**Kick-off: compact prefabricated substation, 1,000 kVA**

Developers and network contractors keep asking us for a complete outdoor substation that arrives on one truck. It takes 11 kV in and gives 400 V out, in one enclosure with transformer, switchgear and metering. We expect 150 a year, at a works cost under €55,000.

**Site**
- Closed, at most 3.8 × 3.8 m and 3.3 m high. At most 7 t complete, set down in one lift.
- It stands beside occupied buildings and storm drains. No fault may let pollutants reach the ground.
- Rain and dust: IP54 for switchgear and controls, IP23 for the transformer.

**Electrical**
- Network: 50 Hz, 16 kA for 1 s, 75 kV impulse. Supply may sit 5% high or low for years. Transformer impedance 6%.
- Four outgoing circuits of 400 A.
- Full load all day, with exhaust air at most 30 K above outside.
- Three single-core 11 kV cables arrive underground at one side: 30 mm diameter, bend radius at least 12 diameters, lugs for M12.

**People**
- The network's crew, the customer's electricians and the meter staff hold different permits. None may need another's space. The supply meter must be readable without a key.
- Nobody may reach the transformer, or an 11 kV part that is changed in service, until it is dead and earthed.
- An arc in the 11 kV gear must not vent at the operator.
- Hand levers need at most 250 N. Doors open at least 90° and stay open in wind.
- A truck crane must be able to exchange the transformer within a day, leaving the switchgear in place.

IEC 62271-202 applies.

**Us**
We are a switchgear and transformer works with a sheet-metal shop. There is no money for dedicated press dies for the enclosure, and no yard for curing or storing heavy castings.

---

**What the numbers ask**

1,000 kVA is 52.5 A at 11 kV and 1,443 A at 400 V. With 6% impedance, a short circuit on the low side gives 1,443 / 0.06 = 24 kA. So the 11 kV side is ruled by insulation and fault current, and the 400 V side by copper section. Losses for the whole station are about 12 kW, and most of that is the transformer.

**Shell and rooms**

A concrete house is the usual rival. With 100 mm walls, floor and roof, and the doorways left out, I count about 39 m², or 9.3 t before anything goes in. That breaks the 7 t limit, and we have no yard for it. I take a welded steel house on a skid of 250 × 80 channels. Walls, posts, sills and headers are 2 mm DC01, laser-cut and folded, which needs no dies at 150 a year.

A walk-in aisle loses on size. The low-voltage board stands 180 mm behind the wall face. An 800 mm aisle in front of it would add 620 mm and take the 3.41 m length past 4 m. So every room is worked from outside through its own doors: low voltage on the left, transformer in the middle (1,150 mm between partitions), 11 kV at the near right corner, and control behind that. For daily work, different permits then mean different doors. The energy meter sits behind a window in the control door.

The roof falls 115 mm over 1,660 mm, about 4°, which keeps the ridge caps at 2,920 mm. It comes in three sections with capped joints.

For the lift, four 60 mm pins in S355 stand in boxes on the skid. If two pins take all 7 t, each carries 34 kN. At 50 mm from the box that is 1.72 kN m on 21,200 mm³, or 81 MPa.

**Transformer**

Oil would need a sump under the floor and fire separation from the neighbours. A cast-resin transformer has nothing to leak. The core has 392 cm² of net steel. At 14.4 V a turn, the flux density is 14.4 / (4.44 × 50 × 0.0392) = 1.66 T.

Here the cost aim decides: the windings are aluminium. Copper of equal resistance needs 0.61 of the section but weighs twice as much, and costs more per kilogram. The low-voltage coil is 16 turns of 820 × 1.4 foil, at 1.26 A/mm². Five tap positions, 2.5% apart, cover the 5% supply range.

Vents alone will not cool it. The three fan openings total 0.15 m² and lie 1.14 m above the middle of the inlets. At 30 K the draught is 1.5 m/s at best, so 0.22 m³/s and 8 kW. Three 500 m³/h fans move 0.42 m³/s, and 12 kW then warms the air by 24 K. Air enters through eight filtered louvres, all in the transformer room, so the doors of the other rooms can be sealed with sponge strip.

The transformer is 1,000 mm wide and its doorway clears 930 mm. A wider doorway would still leave about 2.5 t to be rolled off a floor 250 mm above ground. The crane is there anyway, so the middle roof section unbolts and the transformer goes up, after a 120 mm side step past a cable tray.

**The 11 kV gear**

A circuit breaker would have to interrupt 16 kA and needs relays. A load switch with 80 A fuses only has to close onto such a fault and carry it, because the fuses break it. That is cheaper, and we can build the switch ourselves. Posts are 130 mm high and poles stand 210 mm apart, for the 75 kV impulse.

Switching speed must not depend on the hand, so springs throw the rotor. At 250 N on a 270 mm lever the hand has 67 N m. The lever goes down to open the switch and charge the opening spring, and up to close. A fuse striker or the trip coil releases a latch and opens all three poles. Each pole breaks at both ends: the main blades part first, then a thin blade draws the arc through a 3 mm slot in GPO-3 laminate.

A bar between the shafts lets only one of load switch and earthing switch be closed. Locking the earth on frees one key, which opens either the transformer doors or the fuse hatch, and the lock keeps it while they are open. A 400 V breaker that only trips as the doors open could be closed again, so the earth's lock also asks for that breaker's key, which comes out once the breaker is locked open.

For arcs, slit flaps in the partition behind each bay bend open into the transformer room, away from the operator. I estimate that they give at 1 kPa, while the ribbed lid and cable cover hold 8 kPa.

The cables enter through the skid. From the web's inner face to the cable line there are 372 mm, room for a bend of R 370 set over a former. The limit is 360.

**The 400 V side**

Main bars are 80 × 10 copper, at 1,443 / 800 = 1.8 A/mm². Their laps at the transformer have slots that allow 3 mm each way, since it never lands exactly in place. Flexible connectors join the links to a 1,600 A breaker, which feeds three busbars and four 400 A feeder breakers.

**Making and building**

Sheet parts are laser-cut and folded. Of the enclosure's sheet parts, only the louvres are pressed, on the turret press. Mechanism plates are laser-cut S355, posts and hubs are turned, and insulators are cast in epoxy round their inserts. I buy breakers, fuses, arresters, fans, hinges, locks, the shock absorber, meters and the battery-backed supply.

We weld skid, floor, walls and partitions, then paint. Sponge then closes the partitions' notches and relief slits, and sealant their joints with the floor. The 11 kV panel, transformer, low-voltage board and control plate are built aside. The panel is craned in first and gets its bushings. Transformer and low-voltage board follow and are joined by their bars, whose slots are sealed, then comes the control plate. Fans, doors, roof and back louvres are next, with the wiring laid as each place is ready. Putty then fills the cable grommets and tie holes toward the transformer room, and sealant the joints between its partitions and the outer roof sections. Last come the insulation and interlock tests.

**Check against the brief**

- Size: met, 3.41 × 3.34 × 2.92 m with beacons, lifting pins and bolt heads. On the truck it is a wide load.
- Mass: met by estimate at 5.8 t; the first one gets weighed.
- One lift: to be tested. It needs a spreader wider than the roof, whose eaves stand out past the slings.
- No pollutants: met by the transformer, which holds no oil. The switch's shock absorber has a little, and the path of a leak is to be tested. A drain in the cable box under the panel would let oil out and dust in, so the box has none, and its corners are welded tight; what gathers in it is taken out from above at inspections, with the incoming cable earthed at its far end.
- IP23: to be tested. IP54: to be tested, at the doors and toward the transformer room. There the 400 V bars need 5 mm free on each side, the relief flaps have 2 mm slits, and the partitions are notched for the top rails; sponge closes all three and laps their edges by at least 10 mm. Over the slits it is stuck to the partition only, on the 11 kV side, and the flaps leave it behind as they open; the 1 kPa must be tested with it. An earth slot in the 11 kV room's wall would stand open too, so the site's earth joins at the two slots in the transformer room's sill.
- 16 kA and 75 kV: to be tested.
- Supply 5% high or low: met by the taps, which are moved with the station dead. Impedance 6%: to be tested.
- Four 400 A circuits: met in number and rating. Together they are held to the transformer's 1,443 A, and the heat in the closed room is to be tested.
- Exhaust air: 24 K calculated at 500 m³/h a fan, which is through its own grille only. The inlet filters, clean or clogged, slow it, and below 400 m³/h the air passes 30 K. The flow with them has to be worked out, then tested together with the windings' heat at full load.
- Cable bend: to be tested. There is depth for R 370, but the holes in the skid lie 31 to 121 mm to one side of their poles, so the bend must also lean sideways, and the farthest core has no reserve.
- Readable meter: met. Separate access: met for daily work, missed for the meter's current transformers and fuses, which sit in the low-voltage room, and for work on the meter itself, which shares its room with the station's controls. Will you accept that the meter staff do this work with the room's own crew present? If not, it needs a locked compartment, for which room has to be found.
- Dead and earthed: missed in part. The earthing switch earths the lower fuse contacts and, through them, the transformer's 11 kV side; the upper contacts are isolated by the open load switch but not earthed. The 400 V side is earthed at its star point, and the key comes free only once its breaker is locked open; the electricians lock it and hand over its key, so that the network's crew need not enter their room. The incoming cable must be earthed at its far end. The earthing switch must earth the upper contacts too. How a second set of blades gets there, past deck and arc chutes and within the 250 N at the lever, has to be worked out.
- Arc venting: to be tested. There are no barriers between the poles, so the breaking test matters as much.
- Lever force: to be tested, with little margin.
- Doors: met, 100°. A keyhole in each stay drops over a collar and holds the leaf; its hold in wind is to be tested.
- Transformer exchange: the path is there; the time is to be tested.
- IEC 62271-202: to be tested.
- Cost: not costed; parts and hours must be priced against the €55,000 before release. Aluminium windings, fuses instead of a circuit breaker, and folded sheet without dies serve it.

One more trade-off: the room lamps go dark when the station is off, so crews bring their own light.

The earthing of the upper fuse contacts is not yet in the model that follows, and holds up its release.

design.py (build123d, millimetres) builds the pieces and their assembly, and ends with product, the parts list, where each made piece names the folder of its shop programs. Its other words: bodies: what moves as one, the first standing still; joins: how the copies of a body hold; joints: a tree, each at 0 in the pose drawn; stops: copies that meet at the end of a range; loops: pins that close a linkage; followers: pushed along until they touch; springs: their two ends; order: each copy with the way it comes from, and how far; show: about six seconds of the product at work; yearly: how many are made in a year; spec: the ratings, loads, sizes and flows of such a product; drives: what moves each axis; tools: tool points with their payload; harnesses: wires and cables with their ends, holds and runs, cut to length. Part 1 of 9:

FILE: design.py
"""Compact prefabricated substation, 1000 kVA, 11 / 0.4 kV: LV room, cast resin transformer, MV room and control room on one skid."""
import math
from collections import namedtuple
from contextlib import contextmanager
from functools import cache

from build123d import *


PX, NX, PY, NY, UP, DOWN = (1, 0, 0), (-1, 0, 0), (0, 1, 0), (0, -1, 0), (0, 0, 1), (0, 0, -1)
BOTH = (-1, 1)

# ---- Fasteners
PITCH = {3: 0.5, 4: 0.7, 5: 0.8, 6: 1, 8: 1.25, 10: 1.5, 12: 1.75, 16: 2, 22: 1.5, 25: 1.5}
CORE = {3: 2.5, 4: 3.3, 5: 4.2, 6: 5, 8: 6.8, 10: 8.5, 12: 10.2, 16: 14}
CLEAR = {3: 3.4, 4: 4.5, 5: 5.5, 6: 6.6, 8: 9, 10: 11, 12: 13.5, 16: 17.5}
HEX = {5: (8, 3.5, 4.7), 6: (10, 4, 5.2), 8: (13, 5.3, 6.8), 10: (16, 6.4, 8.4), 12: (18, 7.5, 10.8), 16: (24, 10, 14.8)}  # across flats, head, nut
BUTTON = {3: (5.7, 1.65, 2), 4: (7.6, 2.2, 2.5), 5: (9.5, 2.75, 3), 6: (10.5, 3.3, 4), 8: (14, 4.4, 5)}  # head across, high, key
LOCK_COLLAR = {6: (9.4, 8, 7), 16: (22.6, 19.2, 19.6)}  # of lock nuts: across at root and top, whole height
CONICAL = {6: (14, 1.5), 10: (23, 2.5), 12: (29, 3)}  # DIN 6796 washers of the bolted laps: across, thick
TAPPING_D, TAPPING_L, LONG_TAPPING_L, PILOT, CLINCH_HOLE = 4.8, 16, 25, 3.8, 6.4  # for fixings in 2 mm sheet
SHOULDER_D, SHOULDER_L, LINK_T, LINK_W, SLOT_W = 8, 5, 4, 20, 8.3  # DIN 923 M6 screws and the flat links that run on them
SLING_HOLE, SLING_EDGE = 30, 50  # a shackle's hole, and how far it lies from the sheet's edges

# ---- Skid and floor
HALF = 1600
SKID_H, SKID_FLANGE, SKID_WALL = 250, 80, 10
WEB_Y = SKID_FLANGE - SKID_WALL
INNER = HALF - SKID_FLANGE
FLOOR_T = 6
CROSS, CROSS_Y = (160, 65, 8), (-1055, -440, 310, 1055)  # they lie between the feeders' cables
LUG_AT, LUG_BOX_W, LUG_D, LUG_HEAD, LUG_CENTRE, LUG_OUT, BOX_T, STIFFENER_W = 1055, 150, 60, (90, 15), 10, 65, 6, 80
EARTH_BOSS_X, EARTH_BOSS, GLAND_T = -710, (30, 28, 12, 28), 3  # boss: across, long, thread, its depth
# Gland plates: middle along the wall, middle height, width, height, cable holes, their size, screws
MV_GLAND = (854, 113, 540, 186, [(x, 0) for x in (-165, 0, 165)], 85, [(x, -79) for x in (-255, -128, 128, 255)] + [(x, 79) for x in (-255, 0, 255)])
PILOT_GLAND = (1329, 116, 336, 166, [(x, z) for x in (-82, 0, 82) for z in (-25, 25)], 20.4, [(x, z) for x in (-154, 0, 154) for z in (-70, 70)])
CONTROL_GLAND = (718, 128, 266, 126, [(x, -8) for x in (-77, 0, 77)], 20.4, [(x, z) for x in (-120, 0, 120) for z in (-50, 50)])
GLAND_NUT = {20.4: 40, 85: 115}  # room in the web for a gland's lock nut and its socket
FLOOR_GLAND, FLOOR_GLAND_AT, MV_WELL, MV_WELL_AT = (140, 1220), (-1343, -65), (560, 240), (930, -1260)  # under the feeders' terminals, and inside the cable bay
FLOOR_GLAND_SCREWS = [(x, y) for x in (-55, 55) for y in (-595, 0, 595)]
CABLE_BOX, CABLE_BOX_X, CABLE_BOX_T = (600, 390, 220), 918, 3  # under the well, behind the MV glands
FLOOR_ENTRY = (1430, CONTROL_GLAND[0], SKID_H - FLOOR_T / 2)  # the site's control cables rise here from their glands
PART_LV, PART_MV, PART_CONTROL = -660, 490, 310  # partitions
PARTITION_W, PARTITION_FLANGE = 1105, 25
TX, RAIL_GAUGE, RAIL, RAIL_L = -150, 820, (80, 45, 6), 2300  # transformer track
ANCHOR_X, ANCHOR_D, ANCHOR_THREAD = 475, 35, (16, 36)

# ---- Walls: each in its own frame, x to the right as seen from outside, y inward
SHEET, EAVE = 2, 2550
WALL_H = EAVE - SKID_H
REBATE, LIP = 31, 40  # door rebate
WALL_D, POST_R = REBATE + SHEET, 3
TOP_RAIL, RAIL_SEAL = (50, 5), (20, 10)  # seal: along the wall, and its lap round a partition's notch
EAVE_RAIL, GABLE_RAIL = HALF - WALL_D, HALF - WALL_D - TOP_RAIL[0]  # half lengths
FRONT, RIGHT, BACK, LEFT = (Rot(0, 0, a) * Pos(0, -HALF, 0) for a in (0, 90, 180, 270))
LV_SIDE, TX_FRONT, MV_SIDE = (-1535, -865), (-655, 355), (565, 1205)  # openings, jamb to jamb
MV_MAIN, CONTROL = (-1505, 165), (470, 1535)
TX_BACK, LV_MAIN = (-355, 655), (-835, 835)
CORNER = 95
EARTH_SLOT, EARTH_SLOT_Z, MV_EARTH_AT = (10, 36), 296, (1542, 318)
VENT, VENT_CUT, VENT_Z, BACK_VENTS = 260, 223, 2383, (-250, 250)

# ---- Doors
DOOR_H, DOOR_Z, DOOR_D, GAP, TOP_GAP, DOOR_OPEN = 1750, 1245, 25, 4, 14, 100  # neighbouring leaves stand open clear of each other
SILL_TOP, HEADER_Z = DOOR_Z - DOOR_H / 2 - GAP, DOOR_Z + DOOR_H / 2 + TOP_GAP
CLEAR_H = DOOR_H + 2 * GAP - 2 * LIP
HINGE_PITCH, HINGE_L, HINGE_H, HINGE_T, HINGE_OUT, KNUCKLE_D, HINGE_HOLES = 492, 65, 48, 5, 9, 16, (27, 50)
HINGE_Z = [HINGE_PITCH * k for k in (-1.5, -0.5, 0.5, 1.5)]
BACKING, STILE, BRAID_Z = (40, 6, 1560), (50, 12), -620
EDGE_SIDE, EDGE_END, EDGE_X = 20, 18, 170  # screws round the single doors
UNSCREW = 12 * 360
EDGE_Z = [HINGE_PITCH * k for k in (-1, 0, 1)]
EDGE_BAR, EDGE_SHOULDER, EDGE_THREAD = (20, 5), (6, 35), (5, 7)  # tapped bars behind the lips, on which the screws' shoulders seat
PULL_FROM_EDGE, PULL_SPAN, PULL_OUT, PULL_D = 100, 96, 40, 12
LOUVRE, LOUVRE_T, LOUVRE_Z, HOOD_PITCH, HOODS = (300, 630), 1.5, 438, 47.5, 12
HOOD = (262, 38, 10.5)
HOOD_Z = [(k - (HOODS - 1) / 2) * HOOD_PITCH for k in range(HOODS)]
LOUVRE_SCREWS = [(x, z) for x in (-141, 141) for z in (-304, 304)]
LOUVRE_CUT, LOUVRE_HOLE, FILTER_T, WALL_SLOT = (266, 580), 6, 12, 12
DOOR_SLOT_Z = [z + s * HOOD_PITCH / 4 for z in HOOD_Z for s in BOTH]
LOCK, LOCK_T, LOCK_CUT, SPINDLE_X, LOCK_TURN = (110, 88), 4, (84, 62), 30, 60
LOCK_STUDS, LOCK_STUD_L = [(-49, 0), (49, 0)], 10
LOCK_X, TX_LOCK_X = 132, 106  # lock from the meeting edge
CAM_R, CAM_Y, ROD_Y, ROD_BITE, ROD_LEAD, GUIDE_Z, GUIDE_SPAN, FORK_AT = 40, 29, 33.5, 15, 3, 792, 60, 117
ROD_L = CLEAR_H / 2 + ROD_BITE - CAM_R
ROD_THROW = CAM_R * (1 - math.cos(math.radians(LOCK_TURN)))
CATCH_AT, CATCH_FINGER, CATCH_WINDOW, CATCH_ARM, CATCH_TURN = (-40, 34, FORK_AT - (SHEET + SHOULDER_L) / 2), (5, 7), (8, 6), 9, 8  # from the lock's middle
CATCH_SPRING, CATCH_SPRING_X, CATCH_SPRING_FREE, CATCH_SPRING_COILS = (9, 0.8, REBATE - CATCH_ARM - SHEET), -72, 36, 8  # 15 N shut, 11 open
STAY_SILL, STAY_Y, STAY_DOOR, STAY_DOOR_Y, STAY_Z = 120, 90, 210, 105, 419  # stay pins from hinge and wall face: 200 N on the widest leaf pull with 1.6 kN
STAY_SHUT = Vector(STAY_DOOR - STAY_SILL, STAY_DOOR_Y - STAY_Y)
STAY_COLLAR, STAY_KEYHOLE, STAY_EYE = (12, 6.2, 3), (12.5, 4), 32  # the open leaf's stay drops over a collar under its pin; keyhole: wide, drawn out by
STAY_RAIL_Z = STAY_Z - STAY_COLLAR[2]
STAY_BRACKET, STAY_HOLE_X, STAY_BOND_Y, SIDE_BRACKET_Y = (90, 10), 25, 120, 45
STAY_RAIL, STAY_TAB, STAY_RAILS = (26, 8), 30, {"Stay rail": 470, "Long stay rail": 800}  # deep, thick; how far each reaches from the hinge
STILE_L = 2 * (DOOR_Z - STAY_RAIL_Z)
SEAL_T, SEAL_OUT, SEAL_IN = 9, 2, 10  # a shut leaf's edge presses a third into the sponge, with 0.03 N a mm
WINDOW, WINDOW_R, WINDOW_Z, WINDOW_RIM = (340, 250), 40, 1165, 18
SIGN, SIGN_Z, LABEL_Z, LABEL_H, LABEL_T = 160, 1795, 2594, 66, 1

# ---- Roof
OVERHANG, FASCIA, RISE, SOFFIT = 60, 200, 115, 145
ROOF = HALF + OVERHANG
SLOPE = math.degrees(math.atan2(RISE, ROOF))
JOINT_X, JOINT_GAP, RIB_T, UPSTAND = (PART_LV, PART_MV), 5, 3, 40
ROOF_SPANS = {"LV": (-ROOF + SHEET, JOINT_X[0] - JOINT_GAP), "Middle": (JOINT_X[0] + JOINT_GAP, JOINT_X[1] - JOINT_GAP), "MV": (JOINT_X[1] + JOINT_GAP, ROOF - SHEET)}
ROOF_BOLT_X, ROOF_BOLT_Y = 350, 63
RAFTER_Z, RAFTER_FLANGE, RAFTER_PLAY, NUT_PLATE_T = 120, 30, 0.5, 10
CAP_W, CAP_H, CAP_LIFT, CAP_END_T, CAP_PLAY = 90, 55, 5, 3, 0.1
CAP_BOLT_Z, CAP_BOLT = 45, 25
CAP_BOLTS = [(i * CAP_BOLT, CAP_BOLT_Z + k * CAP_BOLT) for i in BOTH for k in BOTH]
BEACON_Y, BEACON_PITCH, BEACON_Z, BEACON_OUT, BEACON_D, BEACON_BASE, BEACON_LENS = -1466, 105, 2568, 50, 75, 40, 90
BEACON_BRACKET_SCREWS, BEACON_SCREW = [(x, 26) for x in (-88, 0, 88)], 22

# ---- Transformer: legs along y, MV side toward +x, heights from the rail
TRANSFORMER = Pos(TX, 0, SKID_H + RAIL[2])
WHEEL_D, WHEEL_W, FORK_GAP, FORK_T, BASE, BASE_L, BASE_TOP = 125, 40, 42, 6, (160, 65, 8), 1000, 150
FORK_W, FORK_R, FORK_Z = 70, 8, (-24, BASE_TOP - BASE[2] - (WHEEL_D + FORK_T) / 2)
PACKETS = [(230, 68), (210, 116), (180, 158), (140, 194), (90, 222)]  # strip width, stack: 392 cm2 net, 1.66 T at 14.4 V a turn
LEG_PITCH, LEG_L, COIL_Z, YOKE_PAD = 536, 1240, 895, 10
LEGS = (-LEG_PITCH, 0, LEG_PITCH)
TIE_W, TIE_T, CLAMP, CLAMP_L, CLAMP_BOLTS, FLANGE_HOLE = 60, 8, (220, 80, 10), 1500, (700, 60), 46
PACKING_T, PACKING_L = 10, 1180
CLAMP_X, CLAMP_Z = PACKETS[-1][1] / 2 + PACKING_T, COIL_Z - BASE_TOP - CLAMP[0] / 2
LV_INNER, LV_OUTER, LV_H, COIL_BAR_T, START_X = (130, 143), (161, 174), 860, 12, 130  # radii; half the turns on each side of the duct
CORE_TUBE, CORE_TUBE_H = (127.3, 129.8), LV_H + 120  # radii; four sticks in the core's steps centre it on the leg
KVA, HZ, MV_VOLTS, LV_VOLTS, CORE_STRIP = 1000, 50, 11000, 400, 0.27
LV_TURNS, LV_FOIL, MV_TURNS, MV_STRIP, TOP_TAP = 16, (820, 1.4), 800, (8, 3), 1.05  # 762 MV turns on the middle tap
CYLINDER, CASTING, CASTING_H, MV_WINDING, MV_H = (193, 196), (208, 256), 820, (216, 248), 780
INSERT_D, INSERT_L, INSERT_THREAD, TERMINAL_Z = 20, 36, (10, 20), 330
TERMINAL_X = MV_WINDING[1] + INSERT_L
TAPS = [(20 * (-1) ** k, 30 * (k - 2.5)) for k in range(6)]  # five places for the link, 2.5 % apart
COIL_ENDS = [(0, s * TERMINAL_Z) for s in BOTH]
BLOCK_R, BLOCK_H, BLOCK_W, BLOCK_PAD, BLOCK_ANGLES, STICK_ANGLES = 190, 90, 40, 5, (30, 150, 210, 330), range(30, 360, 60)
PAD, THRUST_T, YOKE_PAD_SIZE, WHEEL_HUB, WHEEL_BORE, EYE_T = (70, 260), 4, (200, 120), (36, FORK_GAP - 0.6), 16.5, 12
PROBE_D, PROBE_L, PROBE_SLEEVE, PROBE_DEPTH = 6, 30, 50, 75
PROBE = Rot(0, 0, 240) * Pos(sum(LV_INNER) / 2, 0, LV_H / 2 - PROBE_DEPTH)
PHASE_X, PHASE_Z, STAR_X, STAR_Z, LIFT_LUG_Y = -291, 1470, -228, 1750, 300

# ---- Bars
MAIN_W, MAIN_T, MAIN_R, LAP = 80, 10, 12, [(a, b) for a in (-20, 20) for b in (-20, 20)]  # bar end 80: four holes, 20 and 60 from the end, 40 across
LAP_PLATE, LAP_PLAY, BARRIER_SLOT = (72, 10), 3, 20  # slots let the links meet the transformer 3 off in each direction
MV_BAR_W, MV_BAR_T, BAR_END, BAR_STEP, LEAD_PASS = 30, 5, 15, 40, 60
DELTA_LIFT = (35, 165)  # the long link crosses the short ones with 125 of air
LEAD_RAIL, LEAD_RAIL_Z, LEAD_RAIL_Y, RAIL_POST_D, RAIL_POST_Y, LEAD_BOLT = (20, 50), PHASE_Z + 75, (-590, 690), 30, 110, 22  # braces the finish bars from the yoke clamp
RAIL_POST_THREAD, RAIL_POST_L = (10, 24), -PHASE_X - COIL_BAR_T / 2 - LEAD_RAIL[0] - CLAMP_X - CLAMP[2]
COMB, COMB_NOTCH, COMB_X = (25, 340, 40), (MAIN_T + 0.2, 15), (-540, -815)  # they tie the three links together: at 50 kA peak these bend with 35 MPa
FLEX_X, FLEX_BOW = -875, 30  # from this lap on, a flexible connector leads to the breaker
EARTH_BAR_Y, EARTH_LUG_X, MV_EARTH_Y, MV_EARTH_LUGS, EARTH_LUG_T = (-1560, -1400), 300, (-1560, 200), (-1240, -110), 10
MV_EARTH_TAPS = range(-300, -1100, -130)
LV_EARTH, MV_EARTH = (185, 20), (120, 17)  # mm2 and size across of the earth leads, for 24 kA and 16 kA through one second

# ---- MV panel: poles one behind the other along x
PANEL_T, MV_BACK, MV_FRONT, MV_H_PANEL, PANEL_FLANGE, PANEL_ANCHOR = 3, 523, 1330, 1850, 45, (25, 100)
SWITCH_BAY, CABLE_BAY, PLENUM_X = (-870, 300), (-1417, -870), PART_MV + 5  # ends and lid reach back to the partition
MV_X, DIVIDER_Y, KEY_HOLE = (MV_BACK + MV_FRONT) / 2, CABLE_BAY[1] - 10, 28
CABLE_COVER_Z, CABLE_COVER_RETURN, CABLE_COVER_SCREWS, COVER_LAP, KEEPER_W = (600, 1830), 45, [(CABLE_BAY[0] + 28, z) for z in (700, 1215, 1730)], 30, 50
SCREEN_Y, SCREEN_TOP, DECK_Z, DECK_T, DECK_W, DECK_Y, DECK_LAP, DECK_WINDOW = -330, 1780, 1372, 6, 764, (-200, 260), 35, (56, (-70, 45))
DECK_WINDOW_R, DECK_SCREWS = 10, [(s * 340, y - k * DECK_LAP / 2) for s in BOTH for k, y in zip(BOTH, DECK_Y)]
POLES, POST_H, BEAM = (720, 930, 1140), 130, (80, 45, 6)
SWITCH_Z, CONTACT_Z, CONTACT_Y, CONTACT_T, CONTACT_R, TONGUE_X = 1600, 280, 40, 6, 9, -32
BLADE_R, BLADE_W, BLADE_T, BLADE_HEEL, BLADE_SPRING_R, BLADE_SPRING = 160, 40, 5, 43, 86, (11, 1.4, 16)
BLADE_BEVEL, BEVEL_L = (10, 3.5), 45  # the lead-in by which a pair of blades finds its tongue
CARRIER_R, CARRIER_RIB, CARRIER_RELIEF, GUIDE_PIN_R, GUIDE_PIN = 100, (56, 62), 0.4, 50, (6, 31)  # a blade rocks on the rib, and follows its tongue by 0.8
ARC_X, ARC_BLADE, ARC_LAG, BLADE_TIP_L = -20, (24, 2), 20, 25  # the arcing blade trails: the main blades part at 15 degrees, it at 30
ARC_LEAF_T, ARC_LEAF_R, ARC_LEAF_SCREWS, ARC_LEAF_FREE = 2, (138, 170, 232, 272), (243, 261), 1  # bent a degree further than it sits, it wipes with 17 N
CONTACT_TIP, CONTACT_TIP_RAMP = (16, 4), (7, 2.8)
FUSE_BODY, FUSE_CAP, CLIP_Z, CLIP_Y, CLIP_T = (66, 292), (45, 33), 55, 36, 0.8  # HV fuse 292
CLIP_W, CLIP_R, CLIP_BITE, CLIP_WRAP, CLIP_FLAT, CLIP_FLARE = 30, 2, 0.2, (50, 30), 2.5, 10  # wrap: degrees behind and before the cap's middle
CLIP_FREE = 7  # degrees that an empty jaw stands in, 4.4 at the cap: 40 N a jaw, whose friction carries twice the fuse's weight
FUSE_Z = SWITCH_Z - CONTACT_Z - CLIP_Z - (FUSE_BODY[1] + FUSE_CAP[1]) / 2
EARTH_Z, EARTH_Y, EARTH_BLADE, EARTH_SPRING_R = 2 * FUSE_Z - SWITCH_Z + CONTACT_Z, -220, 190, 130
TAIL_Z, BUSBAR_RISE, BUSBAR_SPAN_W, BUSBAR_SPAN, BLADE_SPACER = -58, 80, 50, 450, (12, CLEAR[6], CONTACT_T - 0.2)
BRAID_SPACER = (22, CLEAR[10], CONTACT_T)
RISER_Y, RISER_POSTS, ARRESTER_Z, ARRESTER_L, CABLE_LUG_Z = -1130, (1100, 1750), 1425, 200, 1000  # cores of 30 rise from the skid's glands in one bend of R 370, set once over a former
ARRESTER_Y = RISER_Y + ARRESTER_L
ARRESTER_EARTH = (ARRESTER_Y - 50, ARRESTER_Z)
CABLE_D, CLEAT, CLEAT_THREAD, CLEAT_Z = 30, (90, 70, 60), 17, 600  # each core is cleated under its termination, in line with its lug's barrel
CLEAT_Y = RISER_Y - CONTACT_T - 12 + CLEAT[1] / 2
SCREEN_STUDS, SCREEN_LINK = [x + 90 for x in POLES], [(CLEAT_Y - 50, z) for z in (CLEAT_Z, ARRESTER_Z)]
BUSHING_Z, BUSHING_D, BUSHING_L, BUSHING_FLANGE, BUSHING_SCREW, STEM_D = (750, 590, 430), 90, 300, 16, 50, 25
MECH_Y, MECH_Z, MECH_T, MECH_COVER_D = (-350, 180), (620, 2020), 6, 101
MECH_X = MV_FRONT + PANEL_T + MECH_T
MECH_SCREWS, MECH_COVER_SCREWS = (252, 685), (252, 590)
FUSE_COVER_Y, FUSE_COVER_Z = (-860, -360), (420, 1750)  # it opens on an aisle along the clips, tails and earthing switch
FUSE_COVER_SCREWS = [(-235, z) for z in (-640, -215, 215, 640)] + [(235, z) for z in (-640, -380, 280, 640, -85)]
HATCH, HATCH_LAP, HATCH_PLAY = [(150, -212), (150, 198), (-45, 198), (-115, -32), (-115, -212)], 18, 3  # the opening straight before the fuses, about their middle
HATCH_SCREWS, HATCH_PULL, HATCH_LOCK, HATCH_SILL = [(140, -221), (140, 207), (-40, 207), (-124, -40), (-105, -221)], (-80, -125), (70, -240), -315
VIEW_PORT, VIEW_PORT_AT = (120, 260), (55, 15)
ACCESS_LOCK, ACCESS_T, ACCESS_GAP, ACCESS_SCREWS, TONGUE_W, TONGUE_SCREWS = (50, 50, 35), 3, 10, [(-33, -25), (33, -25)], 32, [(-9, 38), (9, 38)]  # gap: from lock to cover
GUARD_R, GUARD_L, LEVER_LEAD = 192, 100, 20  # the earthing lever's pin stands over the last screw until the fuses are earthed
RELIEF_SEAL = (12, 5)  # its lap to both sides of the opening's edge, and its thickness
RELIEF, RELIEF_AT, RELIEF_SLIT, RELIEF_HINGE = (330, 800), [(-1205, 1600), (-690, 1330)], 2, (4, 150, 190)  # flaps into the transformer room; slits in the hinge (number, long, apart) let them give at 1 kPa
PANEL_RIB, LID_ROWS, COVER_RIBS = (30, 3, 680), range(-1310, 200, 300), range(765, 1700, 300)  # with these ribs and screws, lid and cable cover bear 8 kPa
CABLE_LOCK = (CABLE_BAY[0] + CABLE_COVER_RETURN + ACCESS_GAP, 1400)
JOURNAL_D, FLATS, BUSH, BUSH_SCREW = 25, 18, (64, 8, 34, 12), 24  # flange across and thick, spigot across and long
JOURNAL, END_PLAY, COLLAR_D, EARTH_SHAFT_D, LEVER_THREAD = JOURNAL_D - 0.08, 0.15, 32, 30, (10, 24)  # the front bush alone locates a shaft
DRIVE_STUB, TAIL_STUB, STUB_FLAT = (22, 67), (19, 64), 30  # to the resin, and to the end in it; the tail stands 4 clear of its bush
CHUTE, CHUTE_Y, CHUTE_Z, CHUTE_CORNER, CHUTE_EYE, BRAID_LUG = 25, (-70, 160), (100, 210), 100, 116, 40  # about the switch's axis
CHUTE_SLOT, CHUTE_FLARE, CHUTE_RELIEF, CHUTE_VENT = (3, BLADE_R + 3), 3.5, (9, BLADE_R + 5), BLADE_W + 4  # slot and relief: width, radius
CHUTE_EAR, CHUTE_SCREWS = (46, (168, 208)), [(35, 178), (35, 198)]
DISC_R, DISC_Z, DISC_T, NOTCH, CRANK_R, SWITCH_TURN, LEVER_Z, LEVER_T, LEVER_L = 70, 15, 8, (24, 15), 50, 90, 107, 10, 270
TOGGLE_AT, TOGGLE_SEAT, TOGGLE_SPRING, PILLAR_D, PILLAR_AT = 190, 42, (30, 4), 16, 200
SLOT_PLAY, NOTCH_PLAY, BAR_PLAY = 0.8, 4, 1.5  # the bar finds a notch that stands 1.5 degrees off, and clears the free disc
SHAFT_SPAN = math.hypot(EARTH_Y, SWITCH_Z - EARTH_Z)
TOGGLE_L = math.sqrt(TOGGLE_AT ** 2 + CRANK_R ** 2 - 2 * TOGGLE_AT * CRANK_R * math.cos(math.radians(SWITCH_TURN / 2)))
TOGGLE_FITTED, TOGGLE_FREE, TOGGLE_COILS = TOGGLE_L - TOGGLE_SEAT - PILLAR_D / 2, 135, 14  # 275 N at rest, 470 N at dead centre
BLADE_SPRING_FREE, BLADE_SPRING_COILS = 23, 5  # 62 N, of which 20 reach each face of a switch contact and 35 of an earthing contact; set by nut or screw
SHAFT_END = LEVER_Z + LEVER_T - 1
PILLAR_PIN, PILLAR_SEAT, PILLAR_TOP, PILLAR_THREAD, ANCHOR_HEAD = 10, DISC_Z - 0.1, DISC_Z + DISC_T + 0.7, (6, 14), 23
# Two-spring drive of the load switch, angles from the line to the earthing shaft. Swung down, the lever charges the opening spring, whose crank
# is then latched. Swung up, it carries the drive spring's anchor past dead centre, and that spring throws the shaft closed. The opening crank
# overpowers the drive spring: tripped, it opens the switch wherever the lever stands, and until it is latched the switch cannot close.
CRANK_AT, STOP_AT, OVER_CENTRE = 225, 22, (15, 30)
LEVER_ON, LEVER_OFF = CRANK_AT - OVER_CENTRE[0], CRANK_AT + SWITCH_TURN + OVER_CENTRE[1]
CHARGE_TURN = LEVER_OFF - LEVER_ON
ARM_R, ARM_W, ARM_Z, STOP_R, HUB_D, HUB_FLATS, HUB_PLAY, SLEEVE_D, POINTER_T = 210, 32, 88, 90, 45, 39, 0.3, COLLAR_D - 0.1, 5
OPENER_R, OPENER_Z, OPENER_HUB_L, OPENER_PIN, OPENER_DOG, OPENER_ANCHOR = 75, 25, 34, (62, 150), (55, 115), 270
FREE_RUN, LATCH_OVERRUN = 9, 2  # of the opening crank: before it strikes the switch's crank post, and past its latch
OPENER_TURN = SWITCH_TURN + FREE_RUN
HUB_L, LINK_Z = LEVER_Z + LEVER_T - DISC_Z - DISC_T - OPENER_HUB_L, ARM_Z - DISC_Z - DISC_T - SHOULDER_L
CRANK_H, OPENER_POST_H, STOP_SEAT = LINK_Z - DISC_Z - DISC_T, LINK_Z - OPENER_Z - DISC_T, ARM_Z - 1
DRIVE_L, DRIVE_REACH, OPENING_L, OPENING_REACH = (math.sqrt(a ** 2 + r ** 2 - 2 * a * r * math.cos(math.radians(angle))) for a, r, angles in (
    (ARM_R, CRANK_R, [SWITCH_TURN + over for over in OVER_CENTRE]), (OPENER_ANCHOR, OPENER_PIN[0], [180 - OPENER_PIN[1] + turn for turn in (0, OPENER_TURN)])) for angle in angles)
DRIVE_SEAT, DRIVE_SPRING, DRIVE_FREE, DRIVE_COILS = 60, (38, 4), 240, 16  # closes with 22 N m at first touch and 15 at home, against 12 N m of friction
OPENING_SEAT, OPENING_SPRING, OPENING_FREE, OPENING_COILS = 76, (40, 5), 279, 20  # opens with 48 N m against these 27, and holds open with 17 against 10
SPRING_SEAT = (40, 29.5, 24)  # a sleeve that swivels on the anchor: across, bore, long
DRIVE_FITTED, OPENING_FITTED = (length - seat - SPRING_SEAT[2] / 2 for length, seat in ((DRIVE_L, DRIVE_SEAT), (OPENING_L, OPENING_SEAT)))
BLOCKER_AT, BLOCKER_L, ARM_LOBE = 127, MECH_COVER_D + 3 - DISC_Z - DISC_T, (117, 128, 160)  # the lifted interlock bar's post stands in the way of the arm's lobe
ARM_RIM, RATCHET, RATCHET_AT = STOP_R + 13, (6, 6, 17), 160  # teeth on the arm's rim: high, degrees apart, number; where the pawl bears, with 340 N at most
LEVER_PAWL_AT, LEVER_PAWL_KNOB, LEVER_PAWL_Z, LEVER_PAWL_T, LEVER_PAWL_LIFT = (127, 195), (123, 176), ARM_Z + 1, 6, 8
ROTOR_LUG, BUFFER, BUFFER_R, BUFFER_STUD, STOP_POST_D = (50, 115), (50, 45), 90, 10, 22  # closing, the buffer takes the rotor in 12 mm, and the contacts' friction holds it
BUFFER_BRACKET, BUFFER_BACK = (70, 10, 145), ROTOR_LUG[0] / 2 + BUFFER[1]  # wide, thick, reach of its legs past the shaft
BUFFER_X = MECH_X - DRIVE_STUB[0] - ROTOR_LUG[0] / 2
BUFFER_SEATS = [((BUFFER_X, BUFFER_BACK, SWITCH_Z - BUFFER_R), NY), ((BUFFER_X, -BUFFER_R, SWITCH_Z + BUFFER_BACK), DOWN)]  # closed, open
BUFFER_FRAME = Pos(MECH_X - MECH_T, 0, SWITCH_Z)
DAMPER, DAMPER_STROKE, DAMPER_ROD, DAMPER_PISTON, DAMPER_NUT = (25, 110), 25, (12, 30), (18, 10), (30, 7)  # opening, its oil takes up to 39 J in the last 16 degrees and gives none back
ROLLER, ROLLER_STUD, ROLLER_R = (16, 11), (6, 16, 8), 85  # stud: across, long, threaded
LATCH_LEAN, LATCH_AT, LATCH_W, LATCH_BITE, LATCH_TURN, LATCH_STOP = 9, (377, -83), 24, 3, 3.5, 250
TRIP_D, TRIP_BORE, TRIP_PLAY, TRIP_FLATS, TRIP_TAIL, FLAP_Y, FLAP_T, FLAP_W, FLAP_R, FLAP_REACH = 20, 16, 0.2, 12, 8, -1, 6, 30, 5, 250  # 205 of creepage from cap to shaft; a striker trips after 12 of its 30 mm
TRIP_BUSH = (28, 22)  # across body and spigot
FLAP_SCREWS = [(a + b) / 2 for a, b in zip(POLES, POLES[1:])]
COIL_AT, COIL, COIL_STROKE, UNIT_EAR, GRIP_D = (150, -79), (44, 60, 38), 10, 8, 18
AUX_LOBE, AUX_AT, AUX, AUX_STROKE = (76, 40, 20), 84, (24, 30, 28), 4  # lobe on the switch's disc: reach, angle, radius
KEY_NOTCH, KEY_AT, KEY_LOCK, KEY_STROKE, KEY_D = (12, 10, 150), 80, (36, 60, 38), 10, 24  # notch in the earthing disc: wide, deep, angle
KEY_BARRELS = (14, 46)  # along the interlock: for the frame breaker's key, and for that of the transformer doors
PAWL_AT, PAWL_W, PAWL_RISE, PAWL_TURN, COVER_TAB = (90, 66), 20, 120, 6, (7, 33, 60)  # tab: past the cover's edge, out, high
SWITCHED_OFF = {"load switch": -SWITCH_TURN, "charging lever": CHARGE_TURN - LATCH_OVERRUN}
INDICATOR_AT, PANE_T, PANE_LAP = (RISER_Y + 100, 1590), 6, 20

# ---- LV board: x across as seen from its door, y inward from its front, z from the floor
BOARD_Y, BOARD_FRONT, BOARD_W, BOARD_D, BOARD_H = -65, -1420, 1400, 746, 1900  # sides and lid reach to within a finger of the partition
BOARD = LEFT * Pos(-BOARD_Y, HALF + BOARD_FRONT, SKID_H)
FOOT, FOOT_Y, FOOT_BOLT, UPRIGHT = (80, 10), (190, 600), 600, (50, 40, 5)
ACB, ACB_PITCH, ACB_LAP_Y, ACB_IN, ACB_OUT, ACB_PAD, ACB_FACE = (420, 290, 400), 130, 335, 260, 120, 15, (300, 320)
ACB_BOLTS = [(x, y) for x in (-230, 230) for y in (70, 240)]
SHELF_Z = RAIL[2] + PHASE_Z - ACB_IN
BUS_Y, BUS_Z, BUS_L, DROP_Y, NEUTRAL_Z, PE_Z, STANDOFF_H, UPRIGHT_X = 130, (1090, 950, 810), 1280, 410, 300, 170, 50, 330
NEUTRAL_Y, NEUTRAL_LAP_Y = 330, 560  # the link's place along the station; its lap in the board
FEEDERS, FEEDER_Z, FEEDER_PLATE_Y = (-500, -250, 250, 500), 570, 108
MCCB, MCCB_PITCH, MCCB_PAD, MCCB_TERMINAL, MCCB_NOSE, MCCB_SCREWS, TOGGLE_THROW = (140, 103, 257), 45, 26, 112, 100, [(-22.5, -80), (22.5, 80)], 24
FEEDER_BAR = (30, 6)
LOWER_COVER, UPPER_COVER, COVER_SCREW, LID_D, METER_AT, PLINTH_H, EARTH_NOTCH = (160, 1188), (1190, 1830), (680, 60), 68, (-450, 1480), 180, (20, 65)
COVER_SEAM, MULLION, COVER_PULLS = -340, (70, 18.5), (-250, 610)  # the meter's cover stays on, with its wires, when the incomer's comes off
AIR_SLOT, AIR_PITCH, AIR_SLOTS, AIR_ROWS = (8, 90), 14, 41, (145, 1835)  # a low and a high row in each side air the breakers
BOARD_SPAN, METER_SPAN, INCOMER_SPAN = (-BOARD_W / 2, BOARD_W / 2), (-BOARD_W / 2, COVER_SEAM - 1), (COVER_SEAM + 1, BOARD_W / 2)
AUX_FUSES_AT, AUX_FUSES, SIDE_EARTH, VOLTAGE_TAP_X = (-600, 65, 1560), (85, 90, 75), (175, 1670), -780
BARRIER, BARRIER_T, BAR_SEAL, CT, CT_GAP, TAP_FUSE = (840, 540), 8, (50, 120, 6), (45, 90, 140), 10, (26, 50, 60)
BARRIER_Z = SKID_H + RAIL[2] + (PHASE_Z + STAR_Z) / 2
BAR_SLOTS = [(BOARD_Y + k * ACB_PITCH, (PHASE_Z - STAR_Z) / 2) for k in (-1, 0, 1)] + [(NEUTRAL_Y, (STAR_Z - PHASE_Z) / 2)]
BARRIER_SCREWS = [(i * (BARRIER[0] / 2 - 15), k * (BARRIER[1] / 2 - 15)) for i in BOTH for k in BOTH]

# ---- Control room and auxiliaries
CONTROL_Y, CONTROL_IN, CONTROL_PLATE, CONTROL_FOOT = 990, 250, (900, 200, 1800), (350, 100)
CONTROL_PANEL = RIGHT * Pos(CONTROL_Y, CONTROL_IN, SKID_H)
DEVICE_RAIL, TERMINAL_RAIL, RAIL_END = (20, 1260, 700), (255, 1520, 300), 25  # x, z, length
DUCT_L, DUCT_X, DUCT_Z, DUCT_W, DUCT_H = 700, 40, (1390, 1130, 730), 40, 60
RISER_X, DUCT_GAPS = DUCT_X + (DUCT_L + DUCT_W) / 2, [DUCT_X + x for x in range(25 - DUCT_L // 2, DUCT_L // 2, 50)]
DUCTS = [Pos(DUCT_X, 0, z) for z in DUCT_Z] + [Pos(RISER_X, 0, (DUCT_Z[0] + DUCT_Z[2]) / 2) * Rot(0, 90, 0)]
BREAKER_X, CONTACTOR_X, HYGROSTAT_X, SUPPLY_X = DUCT_GAPS[:5], DUCT_GAPS[5], DUCT_GAPS[8], DUCT_GAPS[11]
DEVICE_H, DEVICE_POLE, DEVICE_STEP, DEVICE_FACE, TERMINAL_H, TERMINAL_PITCH, TERMINALS = 90, 18, 51.5, 68, 48, 5.2, 40
KWH_AT, KWH, KWH_SCREW, PLATE_EARTH = (-253, WINDOW_Z - SKID_H), (170, 80), 125, (365, 1310)
MONITOR_AT, MONITOR, MONITOR_SCREW, MONITOR_LIFT = (20, 1540), (160, 100, 1.6), (75, 45), 8
MONITOR_PLUGS = {"J1": (-55, -1), "J2": (30, -1), "J3": (-52, 1), "J4": (-18, 1), "J5": (16, 1), "J6": (52, 1)}  # x, lower or upper edge
LAMP_SCREW, LAMP_Z, LAMP_Y, HEATER, HEATER_SCREW, HEATER_Z = 140, 2350, 200, (70, 50), 80, 300
LAMPS = {"LV": Pos(PART_LV - PANEL_T, LAMP_Y, LAMP_Z) * Rot(0, 0, 270), "transformer": Pos(PART_LV, -LAMP_Y, LAMP_Z) * Rot(0, 0, 90),
         "MV": Pos(1200, PART_CONTROL - SHEET / 2, LAMP_Z), "control": Pos(1200, PART_CONTROL + SHEET / 2, LAMP_Z + 80) * Rot(0, 0, 180)}
DOOR_SWITCH_AT, DOOR_SWITCH_SCREWS, PLUNGER_THROW = (-75, 2062), [(-15, 35), (15, 35)], 6
ESTOP_AT, ESTOP_THREAD, ESTOP_HOLE, ESTOP_THROW, ESTOP_BEZEL, ESTOP_BLOCK, ESTOP_KNOB, RING_NUT = (120, 930), (22, 18), 22.5, 5, (30, 14), (15, 45), (40, 13), (27, 6)
ESTOP_TIES = [(ESTOP_AT[0], z) for z in range(1740, 1000, -140)]
DOOR_SWITCH = FRONT * Pos(DOOR_SWITCH_AT[0], WALL_D, DOOR_SWITCH_AT[1])

# ---- Cable ways
TRAY_Z, TRAY_H, TRAY_W, SIDE_TRAY_W, LANE, TIE_PITCH = 2200, 25, 120, 60, 36, 250
BRIDGE, TIE_SLOT, TIE_HOLE, TIE_SPREAD, RING_T, PALM_T = 8, (10, 4), 6, 7, 1.5, 5  # a ring lug with its toothed washer; the palm of an earth lead's M10 compression lug
TRAY_Y, SIDE_TRAY_X, TRAY_X = EAVE_RAIL - TRAY_W / 2, EAVE_RAIL - SIDE_TRAY_W / 2, (PART_LV - 0.5, PART_MV + 0.5)
# Trays: length, width, and the frame whose x leads away from the control plate
TRAYS = {"control": (800, TRAY_W, Pos(TRAY_X[1] + SHEET + 800, HALF - SHEET - TRAY_W / 2, TRAY_Z) * Rot(0, 0, 180)),
         "back": (TRAY_X[1] - TRAY_X[0], TRAY_W, Pos(TRAY_X[1], TRAY_Y, TRAY_Z) * Rot(0, 0, 180)),
         "long": (2 * TRAY_Y - TRAY_W, TRAY_W, Pos(PART_LV + TRAY_W / 2, TRAY_Y - TRAY_W / 2, TRAY_Z) * Rot(0, 0, 270)),
         "front": (TRAY_X[1] - TRAY_X[0], TRAY_W, Pos(TRAY_X[0], -TRAY_Y, TRAY_Z)),
         "gable": (800, SIDE_TRAY_W, Pos(SIDE_TRAY_X, PART_CONTROL + SHEET / 2 + 800, TRAY_Z) * Rot(0, 0, 270)),
         "MV": (1800, SIDE_TRAY_W, Pos(SIDE_TRAY_X, PART_CONTROL - SHEET / 2, TRAY_Z) * Rot(0, 0, 270))}
GROMMETS = {"Trunk grommet": (24, 29, SHEET), "Earth grommet": (25, 32, SHEET), "Beacon grommet": (7, 11, SHEET), "Heater grommet": (8, 12, PANEL_T),
            "Floor grommet": (32, 40, FLOOR_T)}  # bore, hole, sheet
ENTRY_Z = 2270
TRUNK_ENTRIES = [(PART_MV + PANEL_T / 2, TRAY_Y + 15 - k * LANE, ENTRY_Z) for k in (-1, 0, 1)]
LV_ENTRY, MV_ENTRY, EARTH_ENTRY = (PART_LV - PANEL_T / 2, 560, ENTRY_Z + 40), (SIDE_TRAY_X, PART_CONTROL, ENTRY_Z), (PART_LV - PANEL_T / 2, -1280, 330)
LINK_ENTRY = (PART_MV + PANEL_T / 2, -1445, EARTH_ENTRY[2])
HEATER_ENTRY, BEACON_ENTRY_Z = (MV_FRONT + PANEL_T / 2, DIVIDER_Y - 60, SKID_H + HEATER_Z), 24
# Tie bridges and earth points, each in its piece's frame
PLATE_TIES, PLATE_TIE_Z, HEATER_TIE = {"sensors": 20, "MV": 190, "transformer": 248, "LV": 325}, (1690, 1780), (165, 500)
SIDE_DROP_TIES, SIDE_RUN_TIES = [(225, z) for z in (1560, 1200, 850, 500)], [(y, z) for z in (1350, 1760) for y in (115, -135)]
BARRIER_TIES, SHELF_TIE = [(y, 20) for y in (-100, 30, 160, 340)], (-430, 120)
BARRIER_TIE_HOLES = [(y, z + s * 7) for y, z in BARRIER_TIES for s in BOTH]
BAY_TIES, DIVIDER_TIE, BEAM_TIES = (1750, 1430, 1110, 790, 470), (220, HEATER_Z), (330, 540, 720)
CLAMP_TIES, CLAMP_TIE_X, CORE_EARTH_Y, BASE_EARTH, PANEL_EARTH = [k * LEG_PITCH / 2 - 168 for k in range(-2, 4)], 62, -500, (-250, -55), (-300, 560)
WALL_TIE = (DOOR_SWITCH_AT[0] - TRAY_X[0], TRAY_W / 2, 17)
COIL_TIES, COIL_CROSS_TIES, COIL_PLUG = [(135, z) for z in (1440, 1580, 1710, 1840, 1965)], [(y, 1385) for y in (-30, 70)], (200, 2050)
PROBE_LEAD_Y, EARTH_TIES, LINK_TIES, ARRESTER_TIES = 180, [(y, 45) for y in (800, 560)], [(x, LINK_ENTRY[2] - SKID_H) for x in (-200, 300)], (900, 450)
LINK_FRONT_TIE = (-100, LINK_ENTRY[2] - SKID_H)

FLOORS = {"LV floor": (-INNER, PART_LV), "Transformer floor": (PART_LV, PART_MV), "MV floor": (PART_MV, INNER)}
PARTITIONS = {f"{room} {end} partition": Pos(x, 0, SKID_H) * Rot(0, 0, turn) * Pos(0, SHEET - HALF, 0)
              for room, x in (("LV", PART_LV - PANEL_T / 2), ("MV", PART_MV + PANEL_T / 2)) for end, turn in (("front", 0), ("back", 180))}
PARTITIONS["Control partition"] = RIGHT * Pos(PART_CONTROL, SHEET, SKID_H)
MV_ANCHORS = [(x, y) for x in (MV_BACK + PANEL_ANCHOR[0], MV_FRONT - PANEL_ANCHOR[0]) for y in (CABLE_BAY[0] + PANEL_ANCHOR[1], SWITCH_BAY[1] - PANEL_ANCHOR[1])]
MV_LID_SCREWS = [(x, y) for x, _ in MV_ANCHORS[::2] for y in LID_ROWS]
LV_ANCHORS = [(BOARD_FRONT + y, BOARD_Y + s * FOOT_BOLT) for y in FOOT_Y for s in BOTH]
CONTROL_ANCHORS = [(HALF - CONTROL_IN - CONTROL_FOOT[1], CONTROL_Y + s * CONTROL_FOOT[0]) for s in BOTH]
FLOOR_ANCHORS, ANCHOR_HOLE = MV_ANCHORS + LV_ANCHORS + CONTROL_ANCHORS, 10


# ======================================================================== features
def folded(path, t=SHEET, plane=Plane.XY, r=None):
    """Section of a bent sheet along its middle line; the inside radius is one thickness, unless given for all or as a corner's third number."""
    line, radii = [Vector(*p[:2]) for p in path], [p[2] if len(p) > 2 else r or t for p in path]
    ways = [(b - a).normalized() for a, b in zip(line, line[1:])]
    left, right, corners = [], [], []
    for p, inside, a, b in zip(line, radii, [ways[0], *ways], [*ways, ways[-1]]):
        mitre = Vector(-a.Y - b.Y, a.X + b.X) * (t / 2 / (1 + a.dot(b)))
        left.append(p + mitre)
        right.append(p - mitre)
        if abs(turn := a.cross(b).Z) > 1e-6:
            corners += [(left[-1], inside + t * (turn < 0)), (right[-1], inside + t * (turn > 0))]
    with BuildSketch(plane) as section:
        Polygon(*[(p.X, p.Y) for p in right + left[::-1]], align=None)
        for corner, radius in corners:
            fillet(section.vertices().sort_by_distance(corner)[0], radius)
    return section.sketch


def outline(points, plane=Plane.XY):
    """A closed outline on a plane."""
    area = sum(a[0] * b[1] - a[1] * b[0] for a, b in zip(points, [*points[1:], points[0]]))
    with BuildSketch(plane) as section:
        Polygon(*(points if area > 0 else points[::-1]), align=None)
    return section.sketch


def channel(height, flange, wall, plane):
    """Rolled channel, its back on the plane's y axis and its flanges toward x."""
    with BuildSketch(plane) as section:
        Rectangle(flange, height, align=(Align.MIN, Align.CENTER))
        with Locations((wall, 0)):
            Rectangle(flange, height - 2 * wall, align=(Align.MIN, Align.CENTER), mode=Mode.SUBTRACT)
    return section.sketch


def block(x, y, z, mode=Mode.ADD):
    """Box feature between limits; a single number is a size about the middle."""
    x, y, z = (sorted(s) if isinstance(s, tuple) else (-s / 2, s / 2) for s in (x, y, z))
    with Locations((x[0], y[0], z[0])):
        Box(x[1] - x[0], y[1] - y[0], z[1] - z[0], align=Align.MIN, mode=mode)


def pocket(x, y, z):
    block(x, y, z, Mode.SUBTRACT)


def bosses(d, points, along, length, mode=Mode.ADD):
    """Round features that start at the points."""
    with Locations(*[Plane(p, z_dir=along) for p in points]):
        Cylinder(d / 2, length, align=(Align.CENTER, Align.CENTER, Align.MIN), mode=mode)


def holes(d, points, along, depth):
    bosses(d, points, along, depth, Mode.SUBTRACT)


def core_depth(d, depth):
    return math.ceil(depth + 3 * PITCH[d])


def tapped(d, depth, points, along):
    """Blind threads, with the core hole beyond them."""
    holes(d, points, along, depth)
    holes(CORE[d], points, along, core_depth(d, depth))


def bridges(points, into, along):
    """Pairs of slots through a sheet, which leave a bridge for a cable tie."""
    with Locations(*[Plane(p, x_dir=along, z_dir=into) for p in points]), GridLocations(0, BRIDGE + TIE_SLOT[1], 1, 2):
        pocket(*TIE_SLOT, (0, MECH_T))


def turned(profile):
    """Revolves (radius, z) about z."""
    revolve(outline(profile, Plane.XZ), Axis.Z)


def sheds(core, rim, places, root=12, tip=4):
    """Profile points of creepage ribs."""
    return [p for z in places for p in ((core, z - root / 2), (rim, z - tip / 2), (rim, z + tip / 2), (core, z + root / 2))]


def at_y(y, points):
    return [(x, y, z) for x, z in points]


def at_x(x, points):
    return [(x, y, z) for y, z in points]


def at_z(z, points):
    return [(x, y, z) for x, y in points]


def pair(x, z, reach):
    return [(x + s * reach, z) for s in BOTH]


def four(a, b):
    return [(i * a, k * b) for i in BOTH for k in BOTH]


def polar(r, angle):
    return r * math.cos(math.radians(angle)), r * math.sin(math.radians(angle))


def span(limits):
    return limits[1] - limits[0]


def middle(limits):
    return (limits[0] + limits[1]) / 2


# ======================================================================== standard parts
@cache
def hex_bolt(d, length):
    with BuildPart() as part:
        with BuildSketch():
            RegularPolygon(HEX[d][0] / 2, 6, major_radius=False)
        extrude(amount=HEX[d][1])
        bosses(d, [(0, 0, 0)], DOWN, length)
    return part.part


@cache
def hex_nut(d):
    with BuildPart() as part:
        with BuildSketch():
            RegularPolygon(HEX[d][0] / 2, 6, major_radius=False)
            Circle(d / 2, mode=Mode.SUBTRACT)
        extrude(amount=HEX[d][2])
    return part.part


@cache
def lock_nut(d):
    root, top, high = LOCK_COLLAR[d]
    with BuildPart() as part:
        add(hex_nut(d))
        turned([(d / 2, HEX[d][2]), (root / 2, HEX[d][2]), (top / 2, high), (d / 2, high)])
    return part.part


@cache
def button_screw(d, length):
    across, high, key = BUTTON[d]
    with BuildPart() as part:
        turned([(0, -length), (d / 2, -length), (d / 2, 0), (across / 2, 0), (across / 2, 0.25 * high), (0.42 * d, high), (0, high)])
        with BuildSketch(Plane.XY.offset(high)):
            RegularPolygon(key / 2, 6, major_radius=False)
        extrude(amount=-0.6 * high, mode=Mode.SUBTRACT)
    return part.part


@cache
def lap_bolt(d, length):
    """Its captive conical washer is pressed flat on z = 0."""
    across, thick = CONICAL[d]
    with BuildPart() as part:
        bosses(across, [(0, 0, 0)], UP, thick)
        with Locations((0, 0, thick)):
            add(hex_bolt(d, length))
    return part.part


@cache
def lap_nut(d):
    """Its captive conical washer is pressed flat on z = 0."""
    across, thick = CONICAL[d]
    with BuildPart() as part:
        add(sleeve(across, d + 0.5, thick))
        with Locations((0, 0, thick)):
            add(hex_nut(d))
    return part.part


@cache
def make_flange_screw():
    with BuildPart() as part:
        add(button_screw(6, 12))
        bosses(13.6, [(0, 0, 0)], UP, 1.2)
    return part.part

@cache
def make_edge_screw():
    """Its sealing washer lies on z = 0."""
    (shoulder, length), (d, thread) = EDGE_SHOULDER, EDGE_THREAD
    with BuildPart() as part:
        with Locations((0, 0, length - WALL_D)):
            add(button_screw(d, length + thread))
        bosses(shoulder, [(0, 0, 0)], DOWN, WALL_D)
        bosses(2 * d, [(0, 0, 0)], UP, length - WALL_D)
    return part.part


@cache
def tapping_screw(length):
    with BuildPart() as part:
        turned([(0, -length), (0.5, -length), (TAPPING_D / 2, 3.8 - length), (TAPPING_D / 2, 0), (4.55, 0), (4.55, 2.3), (3.05, 4), (0, 4)])
        with PolarLocations(0, 2, angular_range=180):
            pocket(5, 1, (1.8, 4))
    return part.part


@cache
def make_clinch_nut():
    with BuildPart() as part:
        turned([(2.5, -0.9), (CLINCH_HOLE / 2, -0.9), (CLINCH_HOLE / 2, 0), (4.35, 0), (4.35, 2), (2.5, 2)])
    return part.part


@cache
def make_shoulder_screw():
    """DIN 923 M6; the shoulder seats on z = 0."""
    with BuildPart() as part:
        turned([(0, -9), (3, -9), (3, 0), (SHOULDER_D / 2, 0), (SHOULDER_D / 2, SHOULDER_L), (6.5, SHOULDER_L), (6.5, SHOULDER_L + 3.1), (0, SHOULDER_L + 3.1)])
        pocket(14, 1.6, (SHOULDER_L + 1.6, SHOULDER_L + 4))
    return part.part


# ======================================================================== skid and floor
def skid_channel(glands=(), lugs=False):
    """Mitred channel, flanges outward; the flange tips lie on y = 0."""
    with BuildPart() as part:
        extrude(channel(SKID_H, SKID_FLANGE, SKID_WALL, Plane((0, SKID_FLANGE, SKID_H / 2), x_dir=NY, z_dir=NX)), amount=HALF, both=True)
        extrude(outline([(-HALF, 0), (HALF, 0), (INNER, SKID_FLANGE), (-INNER, SKID_FLANGE)]), amount=SKID_H, mode=Mode.INTERSECT)
        for x, z, _, _, cables, d, screws in glands:
            with Locations((x, 0, z)):
                holes(GLAND_NUT[d], at_y(WEB_Y, cables), PY, SKID_WALL)
                holes(6, at_y(WEB_Y, screws), PY, SKID_WALL)
        if lugs:
            holes(LUG_D + 0.2, [(s * LUG_AT, WEB_Y, SKID_H / 2) for s in BOTH], PY, SKID_WALL)
    return part.part


@cache
def make_front_skid_channel():
    return skid_channel([MV_GLAND, PILOT_GLAND])


@cache
def make_right_skid_channel():
    return skid_channel([CONTROL_GLAND], lugs=True)


@cache
def make_back_skid_channel():
    return skid_channel()


@cache
def make_left_skid_channel():
    return skid_channel(lugs=True)


@cache
def make_cross_member():
    with BuildPart() as part:
        extrude(channel(*CROSS, Plane.YZ), amount=INNER, both=True)
    return part.part


def web_box(width, pin=False):
    """U that closes the channel between its flanges."""
    w = (width - BOX_T) / 2
    with BuildPart() as part:
        extrude(folded([(-w, WEB_Y), (-w, BOX_T / 2), (w, BOX_T / 2), (w, WEB_Y)], BOX_T, r=8), amount=SKID_H / 2 - SKID_WALL, both=True)
        if pin:
            holes(LUG_D + 0.2, [(0, 0, 0)], PY, BOX_T)
    return part.part


@cache
def make_lug_box():
    return web_box(LUG_BOX_W, pin=True)


@cache
def make_web_stiffener():
    return web_box(STIFFENER_W)


@cache
def make_lifting_pin():
    with BuildPart() as part:
        bosses(LUG_D, [(0, 0, -SKID_FLANGE)], UP, SKID_FLANGE + LUG_OUT)
        bosses(LUG_HEAD[0], [(0, 0, LUG_OUT)], DOWN, LUG_HEAD[1])
        rings = part.edges().filter_by(GeomType.CIRCLE).sort_by(Axis.Z)
        chamfer([rings[0], rings[-1]], 2)
        r = LUG_CENTRE / 2
        revolve(outline([(0, LUG_OUT - r), (r, LUG_OUT), (0, LUG_OUT)], Plane.XZ), Axis.Z, mode=Mode.SUBTRACT)  # the centre in the head
    return part.part


def tapped_post(d, length, thread, depth):
    with BuildPart() as part:
        bosses(d, [(0, 0, 0)], UP, length)
        chamfer(part.edges().sort_by(Axis.Z)[-1], 1)
        tapped(thread, depth, [(0, 0, length)], DOWN)
    return part.part


@cache
def make_earth_boss():
    return tapped_post(*EARTH_BOSS)


@cache
def make_anchor_post():
    return tapped_post(ANCHOR_D, RAIL[2] + BASE_TOP - BASE[2], *ANCHOR_THREAD)


def gland_plate(gland):
    _, _, width, height, cables, d, screws = gland
    with BuildPart() as part:
        with BuildSketch(Plane.XZ):
            RectangleRounded(width, height, 3)
        extrude(amount=GLAND_T)
        holes(d, at_y(0, cables), NY, GLAND_T)
        holes(CLEAR[6], at_y(0, screws), NY, GLAND_T)
    return part.part


@cache
def make_mv_gland_plate():
    return gland_plate(MV_GLAND)


@cache
def make_pilot_gland_plate():
    return gland_plate(PILOT_GLAND)  # gland holes M20


@cache
def make_control_gland_plate():
    return gland_plate(CONTROL_GLAND)  # gland holes M20


@cache
def make_floor_gland_plate():
    """Drilled on site for the cables."""
    with BuildPart() as part:
        with BuildSketch():
            RectangleRounded(*FLOOR_GLAND, 3)
        extrude(amount=GLAND_T)
        holes(CLEAR[6], at_z(0, FLOOR_GLAND_SCREWS), UP, GLAND_T)
    return part.part
